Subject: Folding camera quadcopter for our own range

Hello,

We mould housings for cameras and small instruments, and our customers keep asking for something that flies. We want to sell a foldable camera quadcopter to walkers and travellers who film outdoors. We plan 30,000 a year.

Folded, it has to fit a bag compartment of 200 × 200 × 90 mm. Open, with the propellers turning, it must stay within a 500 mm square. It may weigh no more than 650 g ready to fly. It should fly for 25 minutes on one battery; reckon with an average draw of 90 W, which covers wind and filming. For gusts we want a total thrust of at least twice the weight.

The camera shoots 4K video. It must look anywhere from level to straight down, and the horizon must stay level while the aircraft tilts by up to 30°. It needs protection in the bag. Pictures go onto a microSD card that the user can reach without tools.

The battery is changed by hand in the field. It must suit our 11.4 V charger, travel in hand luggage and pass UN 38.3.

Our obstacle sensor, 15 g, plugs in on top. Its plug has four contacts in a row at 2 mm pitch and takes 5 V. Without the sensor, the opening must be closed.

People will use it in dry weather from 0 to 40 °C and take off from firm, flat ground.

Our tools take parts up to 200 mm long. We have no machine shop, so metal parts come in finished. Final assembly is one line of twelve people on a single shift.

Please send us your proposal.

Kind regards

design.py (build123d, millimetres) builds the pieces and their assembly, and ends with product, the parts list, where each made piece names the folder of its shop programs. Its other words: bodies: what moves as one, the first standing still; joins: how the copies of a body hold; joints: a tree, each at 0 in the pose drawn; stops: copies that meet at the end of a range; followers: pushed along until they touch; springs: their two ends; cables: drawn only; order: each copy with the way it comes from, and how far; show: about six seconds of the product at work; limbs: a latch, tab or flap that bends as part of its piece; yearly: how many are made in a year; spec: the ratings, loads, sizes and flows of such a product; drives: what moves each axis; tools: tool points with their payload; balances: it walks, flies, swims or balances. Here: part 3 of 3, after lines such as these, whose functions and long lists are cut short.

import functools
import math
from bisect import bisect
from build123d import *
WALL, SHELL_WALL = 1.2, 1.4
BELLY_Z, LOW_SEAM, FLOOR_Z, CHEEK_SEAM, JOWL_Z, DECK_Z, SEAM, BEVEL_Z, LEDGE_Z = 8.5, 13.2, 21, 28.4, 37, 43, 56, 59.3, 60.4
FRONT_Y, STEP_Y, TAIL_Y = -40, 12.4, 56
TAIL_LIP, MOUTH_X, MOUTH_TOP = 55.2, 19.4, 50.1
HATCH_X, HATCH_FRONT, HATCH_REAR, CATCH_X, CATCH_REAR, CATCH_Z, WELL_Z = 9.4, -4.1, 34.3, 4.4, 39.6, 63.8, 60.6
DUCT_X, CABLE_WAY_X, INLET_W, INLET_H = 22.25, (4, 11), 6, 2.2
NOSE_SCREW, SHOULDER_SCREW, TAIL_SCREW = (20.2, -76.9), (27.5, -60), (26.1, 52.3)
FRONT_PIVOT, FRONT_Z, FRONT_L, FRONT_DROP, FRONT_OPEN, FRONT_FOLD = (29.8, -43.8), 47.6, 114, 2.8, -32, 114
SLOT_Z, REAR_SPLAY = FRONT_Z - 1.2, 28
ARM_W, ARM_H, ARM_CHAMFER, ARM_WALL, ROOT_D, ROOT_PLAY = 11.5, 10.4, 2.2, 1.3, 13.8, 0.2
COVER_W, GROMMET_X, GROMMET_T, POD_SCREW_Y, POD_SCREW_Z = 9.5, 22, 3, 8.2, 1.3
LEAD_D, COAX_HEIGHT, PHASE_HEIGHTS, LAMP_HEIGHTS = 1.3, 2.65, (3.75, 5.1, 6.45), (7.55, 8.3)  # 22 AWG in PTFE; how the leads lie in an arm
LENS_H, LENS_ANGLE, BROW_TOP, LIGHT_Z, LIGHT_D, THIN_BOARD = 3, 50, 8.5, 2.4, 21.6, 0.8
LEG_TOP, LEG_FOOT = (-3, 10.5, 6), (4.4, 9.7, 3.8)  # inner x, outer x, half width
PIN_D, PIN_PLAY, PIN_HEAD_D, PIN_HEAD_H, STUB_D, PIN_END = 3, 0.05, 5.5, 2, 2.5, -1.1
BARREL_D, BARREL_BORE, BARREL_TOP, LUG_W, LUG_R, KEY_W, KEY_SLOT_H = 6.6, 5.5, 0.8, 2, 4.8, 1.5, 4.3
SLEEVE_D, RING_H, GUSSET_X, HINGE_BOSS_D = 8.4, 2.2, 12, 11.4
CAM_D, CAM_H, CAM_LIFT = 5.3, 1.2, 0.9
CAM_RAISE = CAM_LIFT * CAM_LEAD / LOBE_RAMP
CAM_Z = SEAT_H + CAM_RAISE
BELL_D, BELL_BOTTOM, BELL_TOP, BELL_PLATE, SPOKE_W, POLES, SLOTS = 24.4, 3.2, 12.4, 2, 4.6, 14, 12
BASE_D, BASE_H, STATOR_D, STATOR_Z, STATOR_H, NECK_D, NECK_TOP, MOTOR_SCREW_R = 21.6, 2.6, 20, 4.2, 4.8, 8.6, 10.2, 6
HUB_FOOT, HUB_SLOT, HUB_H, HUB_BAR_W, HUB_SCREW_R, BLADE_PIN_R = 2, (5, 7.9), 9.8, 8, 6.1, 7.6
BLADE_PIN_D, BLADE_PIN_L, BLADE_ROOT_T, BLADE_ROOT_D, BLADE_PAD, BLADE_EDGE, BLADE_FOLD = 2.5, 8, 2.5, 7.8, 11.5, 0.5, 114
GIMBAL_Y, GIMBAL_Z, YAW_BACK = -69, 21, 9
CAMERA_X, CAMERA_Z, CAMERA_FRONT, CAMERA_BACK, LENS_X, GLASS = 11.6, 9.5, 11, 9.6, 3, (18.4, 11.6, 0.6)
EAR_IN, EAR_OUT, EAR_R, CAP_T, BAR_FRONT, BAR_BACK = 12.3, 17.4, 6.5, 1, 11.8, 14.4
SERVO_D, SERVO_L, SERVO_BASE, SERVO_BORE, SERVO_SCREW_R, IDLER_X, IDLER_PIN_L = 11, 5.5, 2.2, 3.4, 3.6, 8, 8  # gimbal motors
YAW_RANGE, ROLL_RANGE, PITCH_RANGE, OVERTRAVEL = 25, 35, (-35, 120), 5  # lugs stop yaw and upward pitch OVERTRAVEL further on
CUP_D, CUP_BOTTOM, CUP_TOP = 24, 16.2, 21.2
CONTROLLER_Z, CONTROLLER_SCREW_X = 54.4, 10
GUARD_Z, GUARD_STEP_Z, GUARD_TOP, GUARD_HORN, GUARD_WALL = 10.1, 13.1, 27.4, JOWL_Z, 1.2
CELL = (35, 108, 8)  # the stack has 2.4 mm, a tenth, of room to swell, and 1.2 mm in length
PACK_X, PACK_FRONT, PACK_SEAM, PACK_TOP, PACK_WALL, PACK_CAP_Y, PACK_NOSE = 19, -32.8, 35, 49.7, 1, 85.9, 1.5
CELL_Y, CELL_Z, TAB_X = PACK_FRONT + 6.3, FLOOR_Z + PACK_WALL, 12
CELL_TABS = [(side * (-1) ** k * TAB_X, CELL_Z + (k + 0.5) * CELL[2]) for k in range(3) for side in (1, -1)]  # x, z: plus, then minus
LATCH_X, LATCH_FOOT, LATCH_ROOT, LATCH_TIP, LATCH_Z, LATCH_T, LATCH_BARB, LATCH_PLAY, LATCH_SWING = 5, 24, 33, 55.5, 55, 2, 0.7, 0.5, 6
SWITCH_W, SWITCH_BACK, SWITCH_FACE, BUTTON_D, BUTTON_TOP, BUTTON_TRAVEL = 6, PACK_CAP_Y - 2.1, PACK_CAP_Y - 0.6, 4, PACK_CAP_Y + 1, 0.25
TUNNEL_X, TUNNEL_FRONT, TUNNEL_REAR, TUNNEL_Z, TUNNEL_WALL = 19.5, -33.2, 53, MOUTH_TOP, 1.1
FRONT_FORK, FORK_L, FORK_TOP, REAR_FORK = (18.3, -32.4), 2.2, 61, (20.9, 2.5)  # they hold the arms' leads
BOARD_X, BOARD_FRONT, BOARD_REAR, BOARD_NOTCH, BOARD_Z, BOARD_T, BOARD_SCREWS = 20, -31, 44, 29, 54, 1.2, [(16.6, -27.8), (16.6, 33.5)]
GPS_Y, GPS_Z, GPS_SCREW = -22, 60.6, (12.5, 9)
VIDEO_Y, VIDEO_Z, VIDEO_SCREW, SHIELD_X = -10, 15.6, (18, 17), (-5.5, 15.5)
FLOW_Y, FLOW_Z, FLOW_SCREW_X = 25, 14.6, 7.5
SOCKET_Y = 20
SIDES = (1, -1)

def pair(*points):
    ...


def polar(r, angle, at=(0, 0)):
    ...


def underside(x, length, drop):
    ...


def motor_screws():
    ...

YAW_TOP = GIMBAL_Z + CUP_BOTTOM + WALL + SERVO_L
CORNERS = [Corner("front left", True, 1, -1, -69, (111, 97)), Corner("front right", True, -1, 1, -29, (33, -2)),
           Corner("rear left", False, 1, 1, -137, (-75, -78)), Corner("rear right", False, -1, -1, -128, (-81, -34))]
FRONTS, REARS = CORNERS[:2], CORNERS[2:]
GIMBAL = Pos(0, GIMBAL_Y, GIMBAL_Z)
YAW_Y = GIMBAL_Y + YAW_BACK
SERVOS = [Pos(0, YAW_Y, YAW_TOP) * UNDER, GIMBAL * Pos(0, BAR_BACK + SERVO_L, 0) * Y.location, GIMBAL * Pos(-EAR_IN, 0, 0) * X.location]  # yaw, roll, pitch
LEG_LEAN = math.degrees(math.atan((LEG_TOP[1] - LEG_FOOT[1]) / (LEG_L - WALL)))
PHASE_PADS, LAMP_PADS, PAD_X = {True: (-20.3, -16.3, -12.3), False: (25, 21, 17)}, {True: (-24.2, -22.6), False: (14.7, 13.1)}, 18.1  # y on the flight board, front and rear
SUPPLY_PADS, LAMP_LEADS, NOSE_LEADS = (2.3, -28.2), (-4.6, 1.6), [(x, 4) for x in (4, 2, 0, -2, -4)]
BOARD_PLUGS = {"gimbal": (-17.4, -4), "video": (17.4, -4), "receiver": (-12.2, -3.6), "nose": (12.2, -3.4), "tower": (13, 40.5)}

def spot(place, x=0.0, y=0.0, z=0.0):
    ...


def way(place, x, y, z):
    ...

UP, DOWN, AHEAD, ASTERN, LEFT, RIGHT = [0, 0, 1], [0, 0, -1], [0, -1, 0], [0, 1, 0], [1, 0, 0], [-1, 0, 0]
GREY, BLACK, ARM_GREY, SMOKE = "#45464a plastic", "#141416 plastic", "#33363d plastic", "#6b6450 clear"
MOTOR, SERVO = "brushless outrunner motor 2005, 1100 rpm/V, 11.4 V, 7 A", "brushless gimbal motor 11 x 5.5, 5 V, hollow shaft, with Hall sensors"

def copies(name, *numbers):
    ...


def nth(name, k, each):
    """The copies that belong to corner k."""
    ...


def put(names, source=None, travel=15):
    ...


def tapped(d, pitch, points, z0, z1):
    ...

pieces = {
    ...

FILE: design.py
    **{name: {"bought": f"knurled pin for plastics {d} x {length}", "material": "steel", "finish": "steel"} for name, d, length in (("Blade pin", BLADE_PIN_D, BLADE_PIN_L), ("Idler pin", PIN_D, IDLER_PIN_L))},
    "Idler outer ring": {"bought": "BEARING 683"}, "Idler inner ring": {"bought": "BEARING 683"}, "Pad": {"bought": "FOOT 8x2"},
    **{name: {"bought": MOTOR, "material": "steel", "finish": "steel", "grams": grams} for name, grams in (("Motor bearing outer ring", 0.35), ("Motor bearing inner ring", 0.15), ("Shaft clip", 0.1))},
    "Motor base": {"bought": MOTOR, "material": "aluminium", "finish": BLACK, "grams": 2.7, "threads": tapped(2, 0.4, motor_screws(), 0, BASE_H)},
    "Motor stator": {"bought": MOTOR, "material": "copper", "finish": "copper", "grams": 9.5},
    "Motor bell": {"bought": MOTOR, "material": "steel", "finish": "#8e9094 paint", "grams": 9,
                   "threads": tapped(2, 0.4, [(0, HUB_SCREW_R), (0, -HUB_SCREW_R)], BELL_TOP, BELL_TOP - BELL_PLATE)},
    "Gimbal stator": {"bought": SERVO, "material": "aluminium", "finish": BLACK, "grams": 1.6, "threads": tapped(1.6, 0.35, pair((SERVO_SCREW_R, 0)), 0, SERVO_BASE)},
    "Gimbal rotor": {"bought": SERVO, "material": "steel", "finish": BLACK, "grams": 1.6, "threads": tapped(1.6, 0.35, pair((SERVO_SCREW_R, 0)), SERVO_L, SERVO_L - 2.5)},
    "Damper": {"bought": "gimbal damping ball 8.4 x 10, wall 0.5, 30 Shore A", "material": "silicone", "finish": "black rubber", "grams": 0.2},
    "Camera glass": {"bought": "cover glass 18.4 x 11.6 x 0.6", "material": "glass", "finish": "#202226 clear", "grams": 0.3},
    "Camera module": {"bought": "4K gimbal camera module with lens and six-axis inertial sensor, 3.3 V 0.4 W", "material": "PC", "finish": BLACK, "grams": 2.5},
    "Gimbal controller": {"bought": "three-axis gimbal controller module 5 V 2 W", "material": "FR4", "finish": "green", "grams": 2},
    "Cell": {"bought": "lithium polymer pouch cell 8035108, 3.8 V 4130 mAh 10C", "material": "aluminium", "finish": "aluminium", "grams": 71.6},
    **{name: {"bought": "tactile push switch 6 x 6, 12 V 50 mA", "material": "PA6", "finish": BLACK, "grams": 0.1} for name in ("Power switch", "Power button")},
    "Insulator": {"bought": "self-adhesive fish paper for a 3S pack, 0.3", "material": "card", "finish": "#2f5a46 paint", "grams": 0.3},

    "Protection board": {"bought": "3S battery protection module 30 A with fuse, balancer, thermistor, electronic switch and blade plug", "material": "FR4", "finish": "green", "grams": 5},
    "Battery socket": {"bought": "four-blade battery connector 30 A", "material": "PA6", "finish": BLACK, "grams": 1.8},
    "Satellite receiver": {"bought": "GNSS receiver module with 18 mm patch antenna, 5 V 0.2 W", "material": "FR4", "finish": "#c9a37c paint", "grams": 10},
    "Video module": {"bought": "video encoder and 2.4 / 5.8 GHz radio module with microSD socket, 5 V 2.5 W", "material": "FR4", "finish": "green", "grams": 11},
    "Flow camera": {"bought": "optical flow camera module 3.3 V 0.1 W", "material": "FR4", "finish": BLACK, "grams": 1.5},
    "Antenna": {"bought": "dual-band printed dipole antenna 28 x 3.8", "material": "FR4", "finish": "green", "grams": 0.3},
    "Tower socket": {"bought": "four-pin socket, 2 mm pitch", "material": "PA6", "finish": BLACK, "grams": 0.4},
}

bodies, joints, joins, stops, followers, springs, drives, cables, bench_groups, arm_steps, propeller_steps = {"frame": []}, [], [], [], [], [], [], [], [], [], []
BOARD_TOP = BOARD_Z + BOARD_T


def cable(d, finish, *through):
    """A cable of several cores is drawn as one."""
    cables.append({"d": d, "finish": f"{finish} rubber", "through": [list(point) for point in through]})


def arm_cable(c, d, finish, height, start, end):
    """A lead along the hollow beam, through the grommet and out through the open back of the root. Folding winds 10 mm of it round the sleeve."""
    limb, hand = f"{c.name} arm", -math.copysign(1, c.fold)
    along = lambda x, y=0: (limb, spot(c.root, x, hand * y, height + underside(x, c.length, c.drop)), way(c.root * Rot(0, c.slope, 0), -1, hand * y * 0.1, 0))
    around = lambda a: (limb, spot(c.root, *polar(SLEEVE_D / 2 + 0.9, hand * a), height), way(c.root, *polar(1, hand * (a + 90)), 0))
    cable(d, finish, *start, along(c.length - 24), along(GROMMET_X + GROMMET_T), along(GROMMET_X - GROMMET_T), along(GUSSET_X - 1, 1.5), along(6, 2.2), around(50), around(90), *end)


def to_board(c, height, y):
    """From a hinge through a slack loop and the tunnel's fork, where a dab of silicone fixes it, to a pad at the flight board's edge, soldered from above.
    A rear lead first runs in the duct between tunnel and hull, and has its loop in the hull's flare."""
    s, z, rank = c.side, c.root.position.Z + height, height - PHASE_HEIGHTS[0]
    if c.front:
        (x0, y0), top = FRONT_FORK, BOARD_TOP + 0.75 + rank
        run = [([22.4, -44.9, z], [-1, 0.6, 0]), ([9.5, -41.5, z + 2.2], [0, 1, 0.25]), *(([x0, y0 + end * FORK_L * 0.8, top], ASTERN) for end in (-1, 1))]
    else:
        (x0, y0), top, duct = REAR_FORK, BOARD_TOP + 5.5 - rank, (TUNNEL_X + TUNNEL_WALL + DUCT_X) / 2
        run = [([24, 45.2, z + 0.2], [-1, -0.8, 0]), ([duct, 38, z + 0.2], AHEAD), ([duct, 10, z + 0.2], AHEAD), ([22.2, rank - 1, 31], UP), ([24, rank + 4.5, 41], UP),
               ([x0, y0 + rank, TUNNEL_Z - 1], UP), ([x0, y0 + rank, BOARD_Z], UP), ([19.4, y0 + 6.5, top], [-0.1, 1, 0])]
    run += [([19.2, y - 2.4, max(top, BOARD_TOP + 2)], ASTERN), ([PAD_X, y, BOARD_TOP], DOWN)]
    return [("frame", [s * at[0], *at[1:]], [s * heading[0], *heading[1:]]) for at, heading in run]


def stowed(c):
    """For folding, both blades point back along the arm, the rear ones splayed clear of the hull."""
    hub = c.heading + 90 - (0 if c.front else c.side * REAR_SPLAY)
    return {f"{c.name} rotor": (hub - c.hub_angle + 180) % 360 - 180, f"{c.name} blade 1": 90 - c.folds[0], f"{c.name} blade 2": -90 - c.folds[1]}


for k, c in enumerate(CORNERS):
    n, kind, number = k + 1, "Front" if c.front else "Rear", k % 2 + 1
    limb, rotor = f"{c.name} arm", f"{c.name} rotor"
    beam_copy, cover_copy, lens_copy = f"{kind} arm-{number}", f"{kind} arm cover-{number}", f"{kind} lens-{number}"
    lamp_copy = f"{'Green' if c.front else 'Red'} light board-{number}"
    leg_copies = [f"Leg-{number}", f"Antenna-{number}"] if c.front else []
    blade_copies = nth("Clockwise blade" if c.spin < 0 else "Anticlockwise blade", k // 2, 2)
    outers, inners, blade_pins, washers = (nth(name, k, 2) for name in ("Motor bearing outer ring", "Motor bearing inner ring", "Blade pin", "Blade washer"))
    bodies[limb] = [beam_copy, cover_copy, lens_copy, lamp_copy, *leg_copies, f"Motor base-{n}", f"Motor stator-{n}", f"Hinge barrel-{n}", f"Hinge spring-{n}", f"Cable grommet-{n}", *outers,
                    *nth("Pod screw", k, 2), *nth("Motor screw", k, 3)]
    bodies[f"{c.name} cam"] = [f"Hinge cam-{n}"]
    bodies[rotor] = [f"Motor bell-{n}", f"Shaft clip-{n}", f"Propeller hub-{n}", *inners, *blade_pins, *washers, *nth("Hub screw", k, 2)]
    for b, (blade, place, angle) in enumerate(zip(blade_copies, c.pins, c.folds)):  # flung out in flight; at rest the wave washer's friction keeps a blade
        name = f"{c.name} blade {b + 1}"
        bodies[name] = [blade]
        joints.append({"name": name, "type": "hinge", "on": rotor, "moves": name, "at": spot(place, z=HUB_SLOT[0]), "axis": UP, "range": [-BLADE_FOLD - angle, BLADE_FOLD - angle], "holds_by": "load",
                       "after": {f"{c.name} blade {2 - b}": -c.folds[1 - b]}})
    behind = REARS[k % 2]  # a rear arm folds first, out of the front leg's way
    first = stowed(c) | (stowed(behind) | {f"{behind.name} fold": behind.fold} if c.front else {})
    joints += [{"name": f"{c.name} fold", "type": "hinge", "on": "frame", "moves": limb, "at": spot(c.root), "axis": UP, "range": sorted([0, c.fold]), "holds_by": [f"Hinge cam-{n}", f"Cam seat-{n}"], "after": first},
               {"name": f"{c.name} cam", "type": "slide", "on": limb, "moves": f"{c.name} cam", "at": spot(c.root, z=CAM_Z), "axis": UP, "range": [-CAM_RAISE, CAM_LIFT - CAM_RAISE + 0.1]},
               {"name": rotor, "type": "hinge", "on": limb, "moves": rotor, "at": spot(c.motor), "axis": UP}]
    stops += [{"joint": f"{c.name} fold", "at": at, "between": [beam_copy, "Hull-1"]} for at in (0, c.fold)]
    followers.append({"joint": f"{c.name} cam", "between": [f"Hinge cam-{n}", f"Cam seat-{n}"], "toward": -1})
    springs.append({"copy": f"Hinge spring-{n}", "from": [f"{c.name} cam", spot(c.root, z=CAM_Z + CAM_H)], "to": [limb, spot(c.root, z=ARM_H - BARREL_TOP)]})
    drives.append({"joint": rotor, "by": [f"Motor stator-{n}", f"Motor bell-{n}"], "rated": 0.04, "peak": 0.055, "speed": 51000})
    joins += [[p, f"Propeller hub-{n}", "press"] for p in blade_pins]
    joins += [[f"Hinge pin-{n}", f"Cam seat-{n}", "press"], *([f"Hinge barrel-{n}", other, "press"] for other in (beam_copy, cover_copy)), [cover_copy, beam_copy, "weld"]]  # the weld is ultrasonic
    joins += [[leg_copies[1], leg_copies[0], "glue"], [lens_copy, beam_copy, "glue"]] if c.front else []
    if c.front:
        bench_groups.append({"group": f"{c.name} leg", "steps": [put(leg_copies[0]), put(leg_copies[1], way(c.pod * Rot(0, LEG_LEAN, 0), 0, 0, 1), 35)]})
    motor_copies = [f"Motor base-{n}", f"Motor stator-{n}", f"Motor bell-{n}", f"Shaft clip-{n}", *outers, *inners]
    bench_groups += [
        {"group": f"{c.name} hinge", "steps": [put(f"Hinge barrel-{n}"), put(f"Hinge pin-{n}", UP, 20), *(put(f"{name}-{n}", DOWN) for name in ("Hinge spring", "Hinge cam", "Cam seat"))]},
        {"group": limb, "steps": [put(beam_copy), put(motor_copies, UP), put(nth("Motor screw", k, 3), DOWN), put(lamp_copy, DOWN), put(lens_copy, DOWN), *([put(f"@{c.name} leg", DOWN)] if c.front else []),
                                  put(nth("Pod screw", k, 2), DOWN), put(f"Cable grommet-{n}", DOWN), put(cover_copy, DOWN), put(f"@{c.name} hinge", DOWN, 20)]},
        {"group": f"{c.name} propeller", "steps": [put(f"Propeller hub-{n}"), *(put(w, way(place, 1, 0, 0)) for w, place in zip(washers, c.pins)),
                                                   *(put(b, way(place, 1, 0, 0)) for b, place in zip(blade_copies, c.blades)), put(blade_pins, UP)]}]
    arm_steps += [put(f"@{limb}", UP, 60), put(f"Hinge screw-{n}", DOWN)]
    propeller_steps += [put(f"@{c.name} propeller", UP), put(nth("Hub screw", k, 2), UP)]  # with the blades swung straight
    hand = c.side
    for lane, (y, height, colour) in enumerate(zip(PHASE_PADS[c.front], PHASE_HEIGHTS, ("black", "blue", "yellow"))):
        across = hand * (1 - lane) * (LEAD_D + 0.1)
        start = [(limb, spot(c.motor, -8, across, STATOR_Z - 1), DOWN), (limb, spot(c.motor, -8.2, across, -1), way(c.motor, -0.2, 0, -1))]
        arm_cable(c, LEAD_D, colour, height, start, to_board(c, height, y))
    for lane, (y, height, colour) in enumerate(zip(LAMP_PADS[c.front], LAMP_HEIGHTS, ("red", "white"))):
        start = [(limb, spot(c.pod, LAMP_LEADS[0], LAMP_LEADS[1] * (2 * lane - 1), LIGHT_Z + THIN_BOARD), UP), (limb, spot(c.pod, -8, hand * (2.6 + 0.7 * lane), 5.6), way(c.pod, -1, 0, 0))]
        arm_cable(c, 0.7, colour, height, start, to_board(c, height, y))
    if c.front:
        start = [(limb, spot(c.pod, LEG_TOP[1] - WALL - 1, 0, -6), way(c.pod, -1, 0, 0.3)), (limb, spot(c.pod, 1, 0, -1), way(c.pod, -1, 0, 1)), (limb, spot(c.pod, -5, hand, 1.4), way(c.pod, -1, 0, 0.1)),
                 (limb, spot(c.pod, -12.5, hand * 3, 2.6), way(c.pod, -1, 0, 0.2))]
        s = c.side
        end = [("frame", [s * 22.4, -44.9, FRONT_Z + COAX_HEIGHT], [-s, 0.6, -0.1]), ("frame", [s * 13, -43, 48.4], [-s, 0, -0.1]), ("frame", [s * 3.5, -41, 47.4], [0, 1, -0.2]),
               ("frame", [s * 9.2, -37.6, 42.5], DOWN), ("frame", [s * 9.2, -37.8, 21], DOWN), ("frame", [s * 9.2, -33, 18], ASTERN), ("frame", [s * 9.2, -28, VIDEO_Z + 1], [0, 1, -0.5])]
        arm_cable(c, 0.8, "grey", COAX_HEIGHT, start, end)

GIMBAL_AT, GUARD_AWAY = spot(GIMBAL), 90
UNGUARDED = {"guard": GUARD_AWAY}  # the guard holds the gimbal for carrying, and comes off before a flight
# The gimbal plate and all that is fixed to it float on the dampers, but are listed with the frame
bodies |= {"yaw arm": ["Yaw arm-1", "Gimbal rotor-1", "Gimbal stator-2", *copies("Rotor screw", 1, 2), *copies("Stator screw", 3, 4)],
           "fork": ["Camera fork-1", "Gimbal rotor-2", "Gimbal stator-3", "Idler pin-1", "Idler inner ring-1", *copies("Ear cap", 1, 2), *copies("Rotor screw", 3, 4), *copies("Stator screw", 5, 6)],
           "camera": ["Camera front-1", "Camera back-1", "Camera glass-1", "Camera module-1", "Gimbal rotor-3", "Idler outer ring-1", *copies("Camera screw", 1, 2)],
           "battery": ["Battery case-1", "Battery lid-1", "Protection board-1", "Insulator-1", "Power switch-1", *copies("Cell", 1, 2, 3)], "power button": ["Power button-1"],
           "guard": ["Gimbal guard-1"]}
joints += [{"name": "gimbal yaw", "type": "hinge", "on": "frame", "moves": "yaw arm", "at": spot(SERVOS[0]), "axis": UP, "range": [-YAW_RANGE, YAW_RANGE], "after": UNGUARDED},
           {"name": "gimbal roll", "type": "hinge", "on": "yaw arm", "moves": "fork", "at": GIMBAL_AT, "axis": ASTERN, "range": [-ROLL_RANGE, ROLL_RANGE], "after": UNGUARDED},
           {"name": "gimbal pitch", "type": "hinge", "on": "fork", "moves": "camera", "at": GIMBAL_AT, "axis": LEFT, "range": list(PITCH_RANGE), "after": UNGUARDED},
           {"name": "battery", "type": "slide", "on": "frame", "moves": "battery", "at": [0, TAIL_Y, PACK_SEAM], "axis": ASTERN, "range": [0, 92], "comes_out": True,
            "after": {"battery latch": LATCH_SWING}, "holds_by": ["Battery lid-1", "Top shell-1"]},
           {"name": "power button", "type": "slide", "on": "battery", "moves": "power button", "at": [0, SWITCH_FACE, PACK_SEAM], "axis": AHEAD, "range": [0, BUTTON_TRAVEL]},
           {"name": "guard", "type": "slide", "on": "frame", "moves": "guard", "at": [0, FRONT_Y, GUARD_TOP], "axis": AHEAD, "range": [0, GUARD_AWAY], "loose": True}]  # it snaps into the hull
drives += [{"joint": f"gimbal {axis}", "by": [f"Gimbal stator-{n}", f"Gimbal rotor-{n}"], "rated": 0.003, "peak": 0.006, "speed": 300} for n, axis in enumerate(("yaw", "roll", "pitch"), 1)]
joins += [["Nose strip-1", "Hull-1", "glue"], ["Hatch-1", "Top shell-1", "snap"], ["Tower socket-1", "Top shell-1", "glue"], ["Heat sink-1", "Video module-1", "glue"],
          *([p, "Belly cover-1", "glue"] for p in copies("Pad", 1, 2)),
          ["Battery lid-1", "Battery case-1", "weld"],  # ultrasonic
          ["Cell-1", "Battery case-1", "glue"], ["Cell-2", "Cell-1", "glue"], ["Cell-3", "Cell-2", "glue"],  # double-sided tape
          ["Insulator-1", "Cell-2", "glue"], ["Power switch-1", "Battery case-1", "glue"], ["Protection board-1", "Battery case-1", "glue"],
          ["Camera glass-1", "Camera front-1", "glue"], ["Gimbal rotor-3", "Camera front-1", "glue"],
          ["Camera module-1", "Camera front-1", "glue"],  # epoxy on the front's shoulder
          ["Idler pin-1", "Camera fork-1", "press"], *([cap, "Camera fork-1", "glue"] for cap in copies("Ear cap", 1, 2))]

# Supply: the battery gives 11.4 V, 5 A in a still hover, 8 A on average and 28 A at most, through its protection board, the blade socket and two 16 AWG leads to the flight board.
#   The button in the battery's cap switches the protection board's output on and off.
#   11.4 V: four three-phase transistor bridges on the flight board, 6.8 A each, each with its gate driver and shunt; three 22 AWG leads through each arm to its motor, which has no brake or encoder.
#     The drivers commutate by back EMF, are set up over I2C, and report each rotor's speed and any fault to the controller.
#   5 V 2 A, from the board's step-down converter: video module, gimbal controller, receiver, tower socket, the pods' lights (two leads each), and the nose's lights and compass (five leads).
#   3.3 V 0.3 A, from the board's regulator: controller, inertial sensor, barometer and the drivers' logic. The video module feeds camera and flow camera, and both antennas by coax.
#   The gimbal controller drives the three gimbal motors, and reads their Hall sensors and the camera's inertial sensor. Stopping is a radio command that switches the bridges off.
for (x, z), colour in zip(CELL_TABS, ("red", "black") * 3):
    cable(1.6, colour, ("battery", [x, CELL_Y, z], AHEAD), ("battery", [x, PACK_FRONT + 4.4, z], AHEAD))  # a flat tab
for side, colour in zip(SIDES, ("red", "black")):
    x = side * SUPPLY_PADS[0]
    cable(2, colour, ("frame", [x, -36.6, PACK_SEAM], UP), ("frame", [x, -36.8, BOARD_Z - 3], UP), ("frame", [x, -32.5, BOARD_TOP + 2.2], [0, 1, 0.1]), ("frame", [x, SUPPLY_PADS[1], BOARD_TOP], [0, 0.6, -1]))
    x, z, y = side * (CELL[0] / 2 + 0.05), CELL_Z + 2 * CELL[2], SWITCH_BACK + 0.2  # in the groove between two cells' rounded edges
    cable(0.5, "white", ("battery", [side * SWITCH_W / 2, y + 0.5, PACK_SEAM], [side, 0, 0]), ("battery", [side * 14, y - 0.5, z], [side, 0, 0]), ("battery", [x, CELL_Y + CELL[1] - 1, z], AHEAD),
          ("battery", [x, CELL_Y + 1, z], AHEAD), ("battery", [side * 16, PACK_FRONT + 4.4, z], [-side, -0.6, 0]))
PLUG = {name: ("frame", [x, y, BOARD_TOP + 2], UP) for name, (x, y) in BOARD_PLUGS.items()}


def framed(*points):
    return [("frame", list(at), heading) for *at, heading in points]


cable(1.2, "black", PLUG["gimbal"], *framed((-16.4, -9, 62.2, AHEAD), (-15.8, -34, 62.2, AHEAD), (-6, -45, 60, [0.7, -1, -0.2]), (0, YAW_Y + 9, CONTROLLER_Z + 2, AHEAD)))
cable(1.2, "black", PLUG["video"], *framed((16.6, -9, 61, AHEAD), (15.9, -31, 61.2, AHEAD), (12, -36, 60.6, [-1, -0.3, -0.4]), (7, -36, 53, DOWN), (8.4, -36, 37, DOWN), (8.4, -36, 27, DOWN), (7, -36, 20.4, DOWN),
                                           (5.5, -33, 18.2, [-0.8, 1, 0]), (2, VIDEO_Y - 20, VIDEO_Z + 2, ASTERN)))
for lane, ((x, y), colour) in enumerate(zip(NOSE_LEADS, ("red", "white", "black", "yellow", "green"))):
    beside = 16.4 - 0.55 * lane
    cable(0.5, colour, PLUG["nose"], *framed((beside - 1, -8, 62.4, [0.3, -1, 0]), (15.2 + 0.55 * (lane % 3), -13, 63.1 - 0.55 * (lane // 3), AHEAD), (15.2 + 0.55 * (lane % 3), -34, 63.1 - 0.55 * (lane // 3), AHEAD),
                                             (beside - 2, -56, 60.6, [-0.3, -1, -0.1]), (x + 1, NOSE_SCREW[1] + y + 3, 59, [-0.4, -1, -0.2]), (x, NOSE_SCREW[1] + y, SEAM, DOWN)))
# These three leads have 55 mm or more, so that they are plugged in with the top shell or the belly cover lying beside the hull
cable(1, "white", PLUG["receiver"], *framed((-13, 2, 61.5, ASTERN), (-12.2, 26, 61.5, ASTERN), (-14.8, 29.5, 60, [-0.5, 0, -1]), (-15, 25, 58.4, AHEAD), (-10, 2, 58.2, [0.4, -1, 0]), (-8.6, -4, 58.4, AHEAD),
                                            (-4.5, -7.4, 58.6, LEFT), (0, GPS_Y + 12, GPS_Z - 2, AHEAD)))
cable(0.8, "white", PLUG["tower"], *framed((13.4, 35, 61.8, AHEAD), (15, 9, 61.5, AHEAD), (12.6, 4.6, 59.4, [-1, 0, -0.7]), (8, 9, 57.8, [-0.4, 1, 0]), (3, SOCKET_Y - 1.5, WELL_Z - 2.2, [-0.4, 1, 0])))
cable(0.8, "white", *framed((0, FLOW_Y - 6, FLOW_Z + 1.8, AHEAD), (-6, 16, 17.6, RIGHT), (-12, 22, 17.8, ASTERN), (-12, 44, 17.8, ASTERN), (-15.5, 47.5, 17.8, RIGHT), (-19, 44, 17.8, AHEAD), (-19, 20, 17.8, AHEAD),
                            (-6, 12.6, 17.8, LEFT), (0, VIDEO_Y + 18, VIDEO_Z + 1, [0, -1, -0.5])))


def gimbal_point(body, x, y, z, direction):
    return body, spot(GIMBAL, x, y, z), direction


def through_the_fork(a, b):
    """a, b: where a bundle lies across its way."""
    groove = BAR_FRONT + 0.45 + b
    return [gimbal_point("fork", -15.1, 3.6, 3 + a, ASTERN), gimbal_point("fork", -15, 9.4, a, [0.2, 1, 0]), gimbal_point("fork", -11.6, groove, a, LEFT), gimbal_point("fork", -2.6, groove, a, LEFT),
            gimbal_point("fork", -b, BAR_BACK + 1, a, ASTERN), gimbal_point("yaw arm", -b, ROLL_SEAT + 0.8, a, ASTERN)]


def up_the_leg(a, b):
    return [gimbal_point("yaw arm", a, ROLL_SEAT + 3.8 + b, 5, UP), gimbal_point("yaw arm", a, ROLL_SEAT + 3.8 + b, 10.5, UP), gimbal_point("yaw arm", a, ROLL_SEAT, 13.9 + b, AHEAD),
            gimbal_point("yaw arm", a, YAW_BACK + 3.4, 13.4 + b, AHEAD), gimbal_point("yaw arm", a, YAW_BACK + b, CUP_BOTTOM + 0.3, UP), ("frame", [a, YAW_Y + b, YAW_TOP + 2], UP)]


def out_of_the_camera(x, a, b):
    return [gimbal_point("camera", x, -0.2, a, ASTERN), gimbal_point("camera", -1, 2 + b, a, RIGHT), gimbal_point("camera", -6.4, b, a, RIGHT), gimbal_point("fork", -13.2, b, a, RIGHT)]


def at_controller(a, b):
    return "frame", [a, YAW_Y + b, CONTROLLER_Z - 1.2], UP


# The gimbal's bundles fill two fifths of the yaw shaft. Each ends in a plug 3 x 1 that passes the hollow shafts end first
ROLL_SEAT = BAR_BACK + SERVO_L
PICTURE, INERTIAL, PITCH_MOTOR, ROLL_MOTOR = (-0.7, 0), (0.45, -0.6), (0.55, 0.4), (-0.2, 1.15)
cable(1.5, "black", *out_of_the_camera(LENS_X - 2, *PICTURE), *through_the_fork(*PICTURE), *up_the_leg(*PICTURE),  # twenty micro-coax
      *framed((-2, YAW_Y + 5, 51.9, ASTERN), (-6, -43, 52.4, [-0.2, 1, 0]), (-8.4, -36.2, 47, DOWN), (-8.4, -36.2, 27, DOWN), (-7, -36.2, 20.4, DOWN), (-5.5, -33, 18.2, [0.8, 1, 0]), (-2, VIDEO_Y - 20, VIDEO_Z + 2, ASTERN)))
cable(0.8, "white", *out_of_the_camera(LENS_X + 2.5, *INERTIAL), *through_the_fork(*INERTIAL), *up_the_leg(*INERTIAL), at_controller(*INERTIAL))  # four cores of 0.3
cable(0.9, "grey", gimbal_point("fork", -EAR_IN, 0.8, 0.8, RIGHT), *through_the_fork(*PITCH_MOTOR), *up_the_leg(*PITCH_MOTOR), at_controller(*PITCH_MOTOR))  # seven cores of 0.3
cable(0.9, "grey", gimbal_point("yaw arm", 1.1, ROLL_SEAT, 0.6, ASTERN), *up_the_leg(*ROLL_MOTOR), at_controller(*ROLL_MOTOR))
for x, d in ((-0.9, 0.3), (-0.5, 0.3), (-0.1, 0.3), (0.6, 0.8)):  # the yaw motor's three phases, and its Hall sensors
    cable(d, "grey", ("frame", [x, YAW_Y - 2.6, YAW_TOP], UP), at_controller(x, -1.4))

order = [
    *bench_groups,
    {"group": "camera", "steps": [put("Camera front-1"), put("Camera module-1", ASTERN), put("Camera glass-1", AHEAD), put(["Gimbal stator-3", "Gimbal rotor-3"], ASTERN),
                                  put(["Idler outer ring-1", "Idler inner ring-1"], ASTERN), put("Camera back-1", ASTERN), put(copies("Camera screw", 1, 2), ASTERN)]},
    {"group": "fork", "steps": [put("Camera fork-1"), put(["Gimbal stator-2", "Gimbal rotor-2"], ASTERN), put(copies("Rotor screw", 3, 4), AHEAD, 25), put("@camera", AHEAD, 25),
                                put(copies("Stator screw", 5, 6), RIGHT), put("Idler pin-1", LEFT), put("Ear cap-1", LEFT), put("Ear cap-2", RIGHT)]},
    {"group": "gimbal", "steps": [put("Yaw arm-1"), put(["Gimbal stator-1", "Gimbal rotor-1"], UP), put(copies("Rotor screw", 1, 2), DOWN, 30), put("@fork", AHEAD, 30), put(copies("Stator screw", 3, 4), ASTERN)]},
    {"group": "lid", "steps": [put("Top shell-1"), put("Tower socket-1", UP), put("Satellite receiver-1", DOWN, 45), put(copies("Receiver screw", 1, 2, 3, 4), DOWN, 45)]},
    {"group": "belly", "steps": [put("Belly cover-1"), put("Flow camera-1", UP), put(copies("Flow screw", 1, 2), UP), put(copies("Pad", 1, 2), DOWN)]},
    {"group": "battery", "steps": [put("Battery case-1"), *(put(c, UP, 30) for c in copies("Cell", 1, 2, 3)), put("Insulator-1", UP, 30), put("Protection board-1", UP, 30),
                                   put(["Power switch-1", "Power button-1"], UP), put("Battery lid-1", UP, 20)]},
    put("Hull-1"), put("Battery socket-1", UP, 40), put("Battery tunnel-1", UP, 40), put(copies("Tunnel screw", 1, 2, 3, 4), UP, 40), put("Flight board-1", UP), put(copies("Board screw", 1, 2, 3, 4), UP),
    put(copies("Damper", 1, 2, 3, 4), UP, 20), put("Gimbal plate-1", UP, 20), put("@gimbal", DOWN, 45), put(copies("Stator screw", 1, 2), UP), put("Gimbal controller-1", UP), put(copies("Controller screw", 1, 2), UP),
    *arm_steps, put("Nose strip-1", UP), put("Nose light board-1", UP),
    put("@lid", UP, 40), put(copies("Shell screw", 1, 2, 3, 4), DOWN, 50), put(copies("Nose screw", 1, 2), DOWN, 50),
    put("Video module-1", DOWN), put(copies("Video screw", 1, 2, 3, 4), DOWN), put("Heat sink-1", DOWN), put("@belly", DOWN), put(copies("Belly screw", 1, 2, 3, 4), DOWN),
    *propeller_steps, put("Hatch-1", UP), put("@battery", ASTERN, 100), put("Gimbal guard-1", AHEAD, 60),
]

SPREAD = {f"{c.name} blade {b + 1}": -angle for c in CORNERS for b, angle in enumerate(c.folds)}
STOWED = {name: value for c in CORNERS for name, value in stowed(c).items()}


def spun(turns):
    return {f"{c.name} rotor": c.spin * 360 * turns for c in CORNERS}


product = {
    "name": "Folding camera quadcopter", "yearly": 30000, "balances": True,
    "pieces": pieces, "bodies": bodies, "joins": joins, "joints": joints, "stops": stops, "followers": followers, "springs": springs, "drives": drives, "cables": cables, "order": order,
    "limbs": [{"name": "battery latch", "of": "Battery lid-1", "box": [[-LATCH_X - 0.5, LATCH_ROOT + 1, LATCH_Z - LATCH_T - 0.5], [LATCH_X + 0.5, LATCH_TIP + 0.5, TAIL_LIP + 2]],
               "at": [0, LATCH_ROOT + 1, LATCH_Z - LATCH_T / 2], "axis": RIGHT, "range": [0, LATCH_SWING]}],
    "tools": [{"on": "Camera front-1", "at": spot(GIMBAL, LENS_X, -CAMERA_FRONT), "payload_kg": 0}],
    "show": [{"move": STOWED, "seconds": 0.4}, *({"move": {f"{c.name} fold": c.fold * share for c in arms}, "seconds": 0.6} for arms, share in ((REARS, 1), (FRONTS, 1), (FRONTS, 0), (REARS, 0))),
             {"move": SPREAD | UNGUARDED, "seconds": 0.6}, {"move": {"power button": BUTTON_TRAVEL}, "seconds": 0.1}, {"move": {"power button": 0}, "light": True, "seconds": 0.1},
             {"move": spun(3) | {"gimbal pitch": 90, "gimbal yaw": 20}, "seconds": 1.2, "steady": True},
             {"move": spun(6) | {"gimbal pitch": 10, "gimbal yaw": -20, "gimbal roll": 25}, "seconds": 1.2, "steady": True},
             {"move": spun(8) | {"gimbal pitch": 0, "gimbal yaw": 0, "gimbal roll": 0}, "seconds": 0.8, "steady": True}],
    "spec": {"grams": 598, "volts": 11.4, "watts": 90, "run_hours": 0.42,
             "loads": [{"on": f"Propeller hub-{n}", "newtons": 4.2, "way": UP} for n in (1, 3)]},  # a rotor's full thrust
}
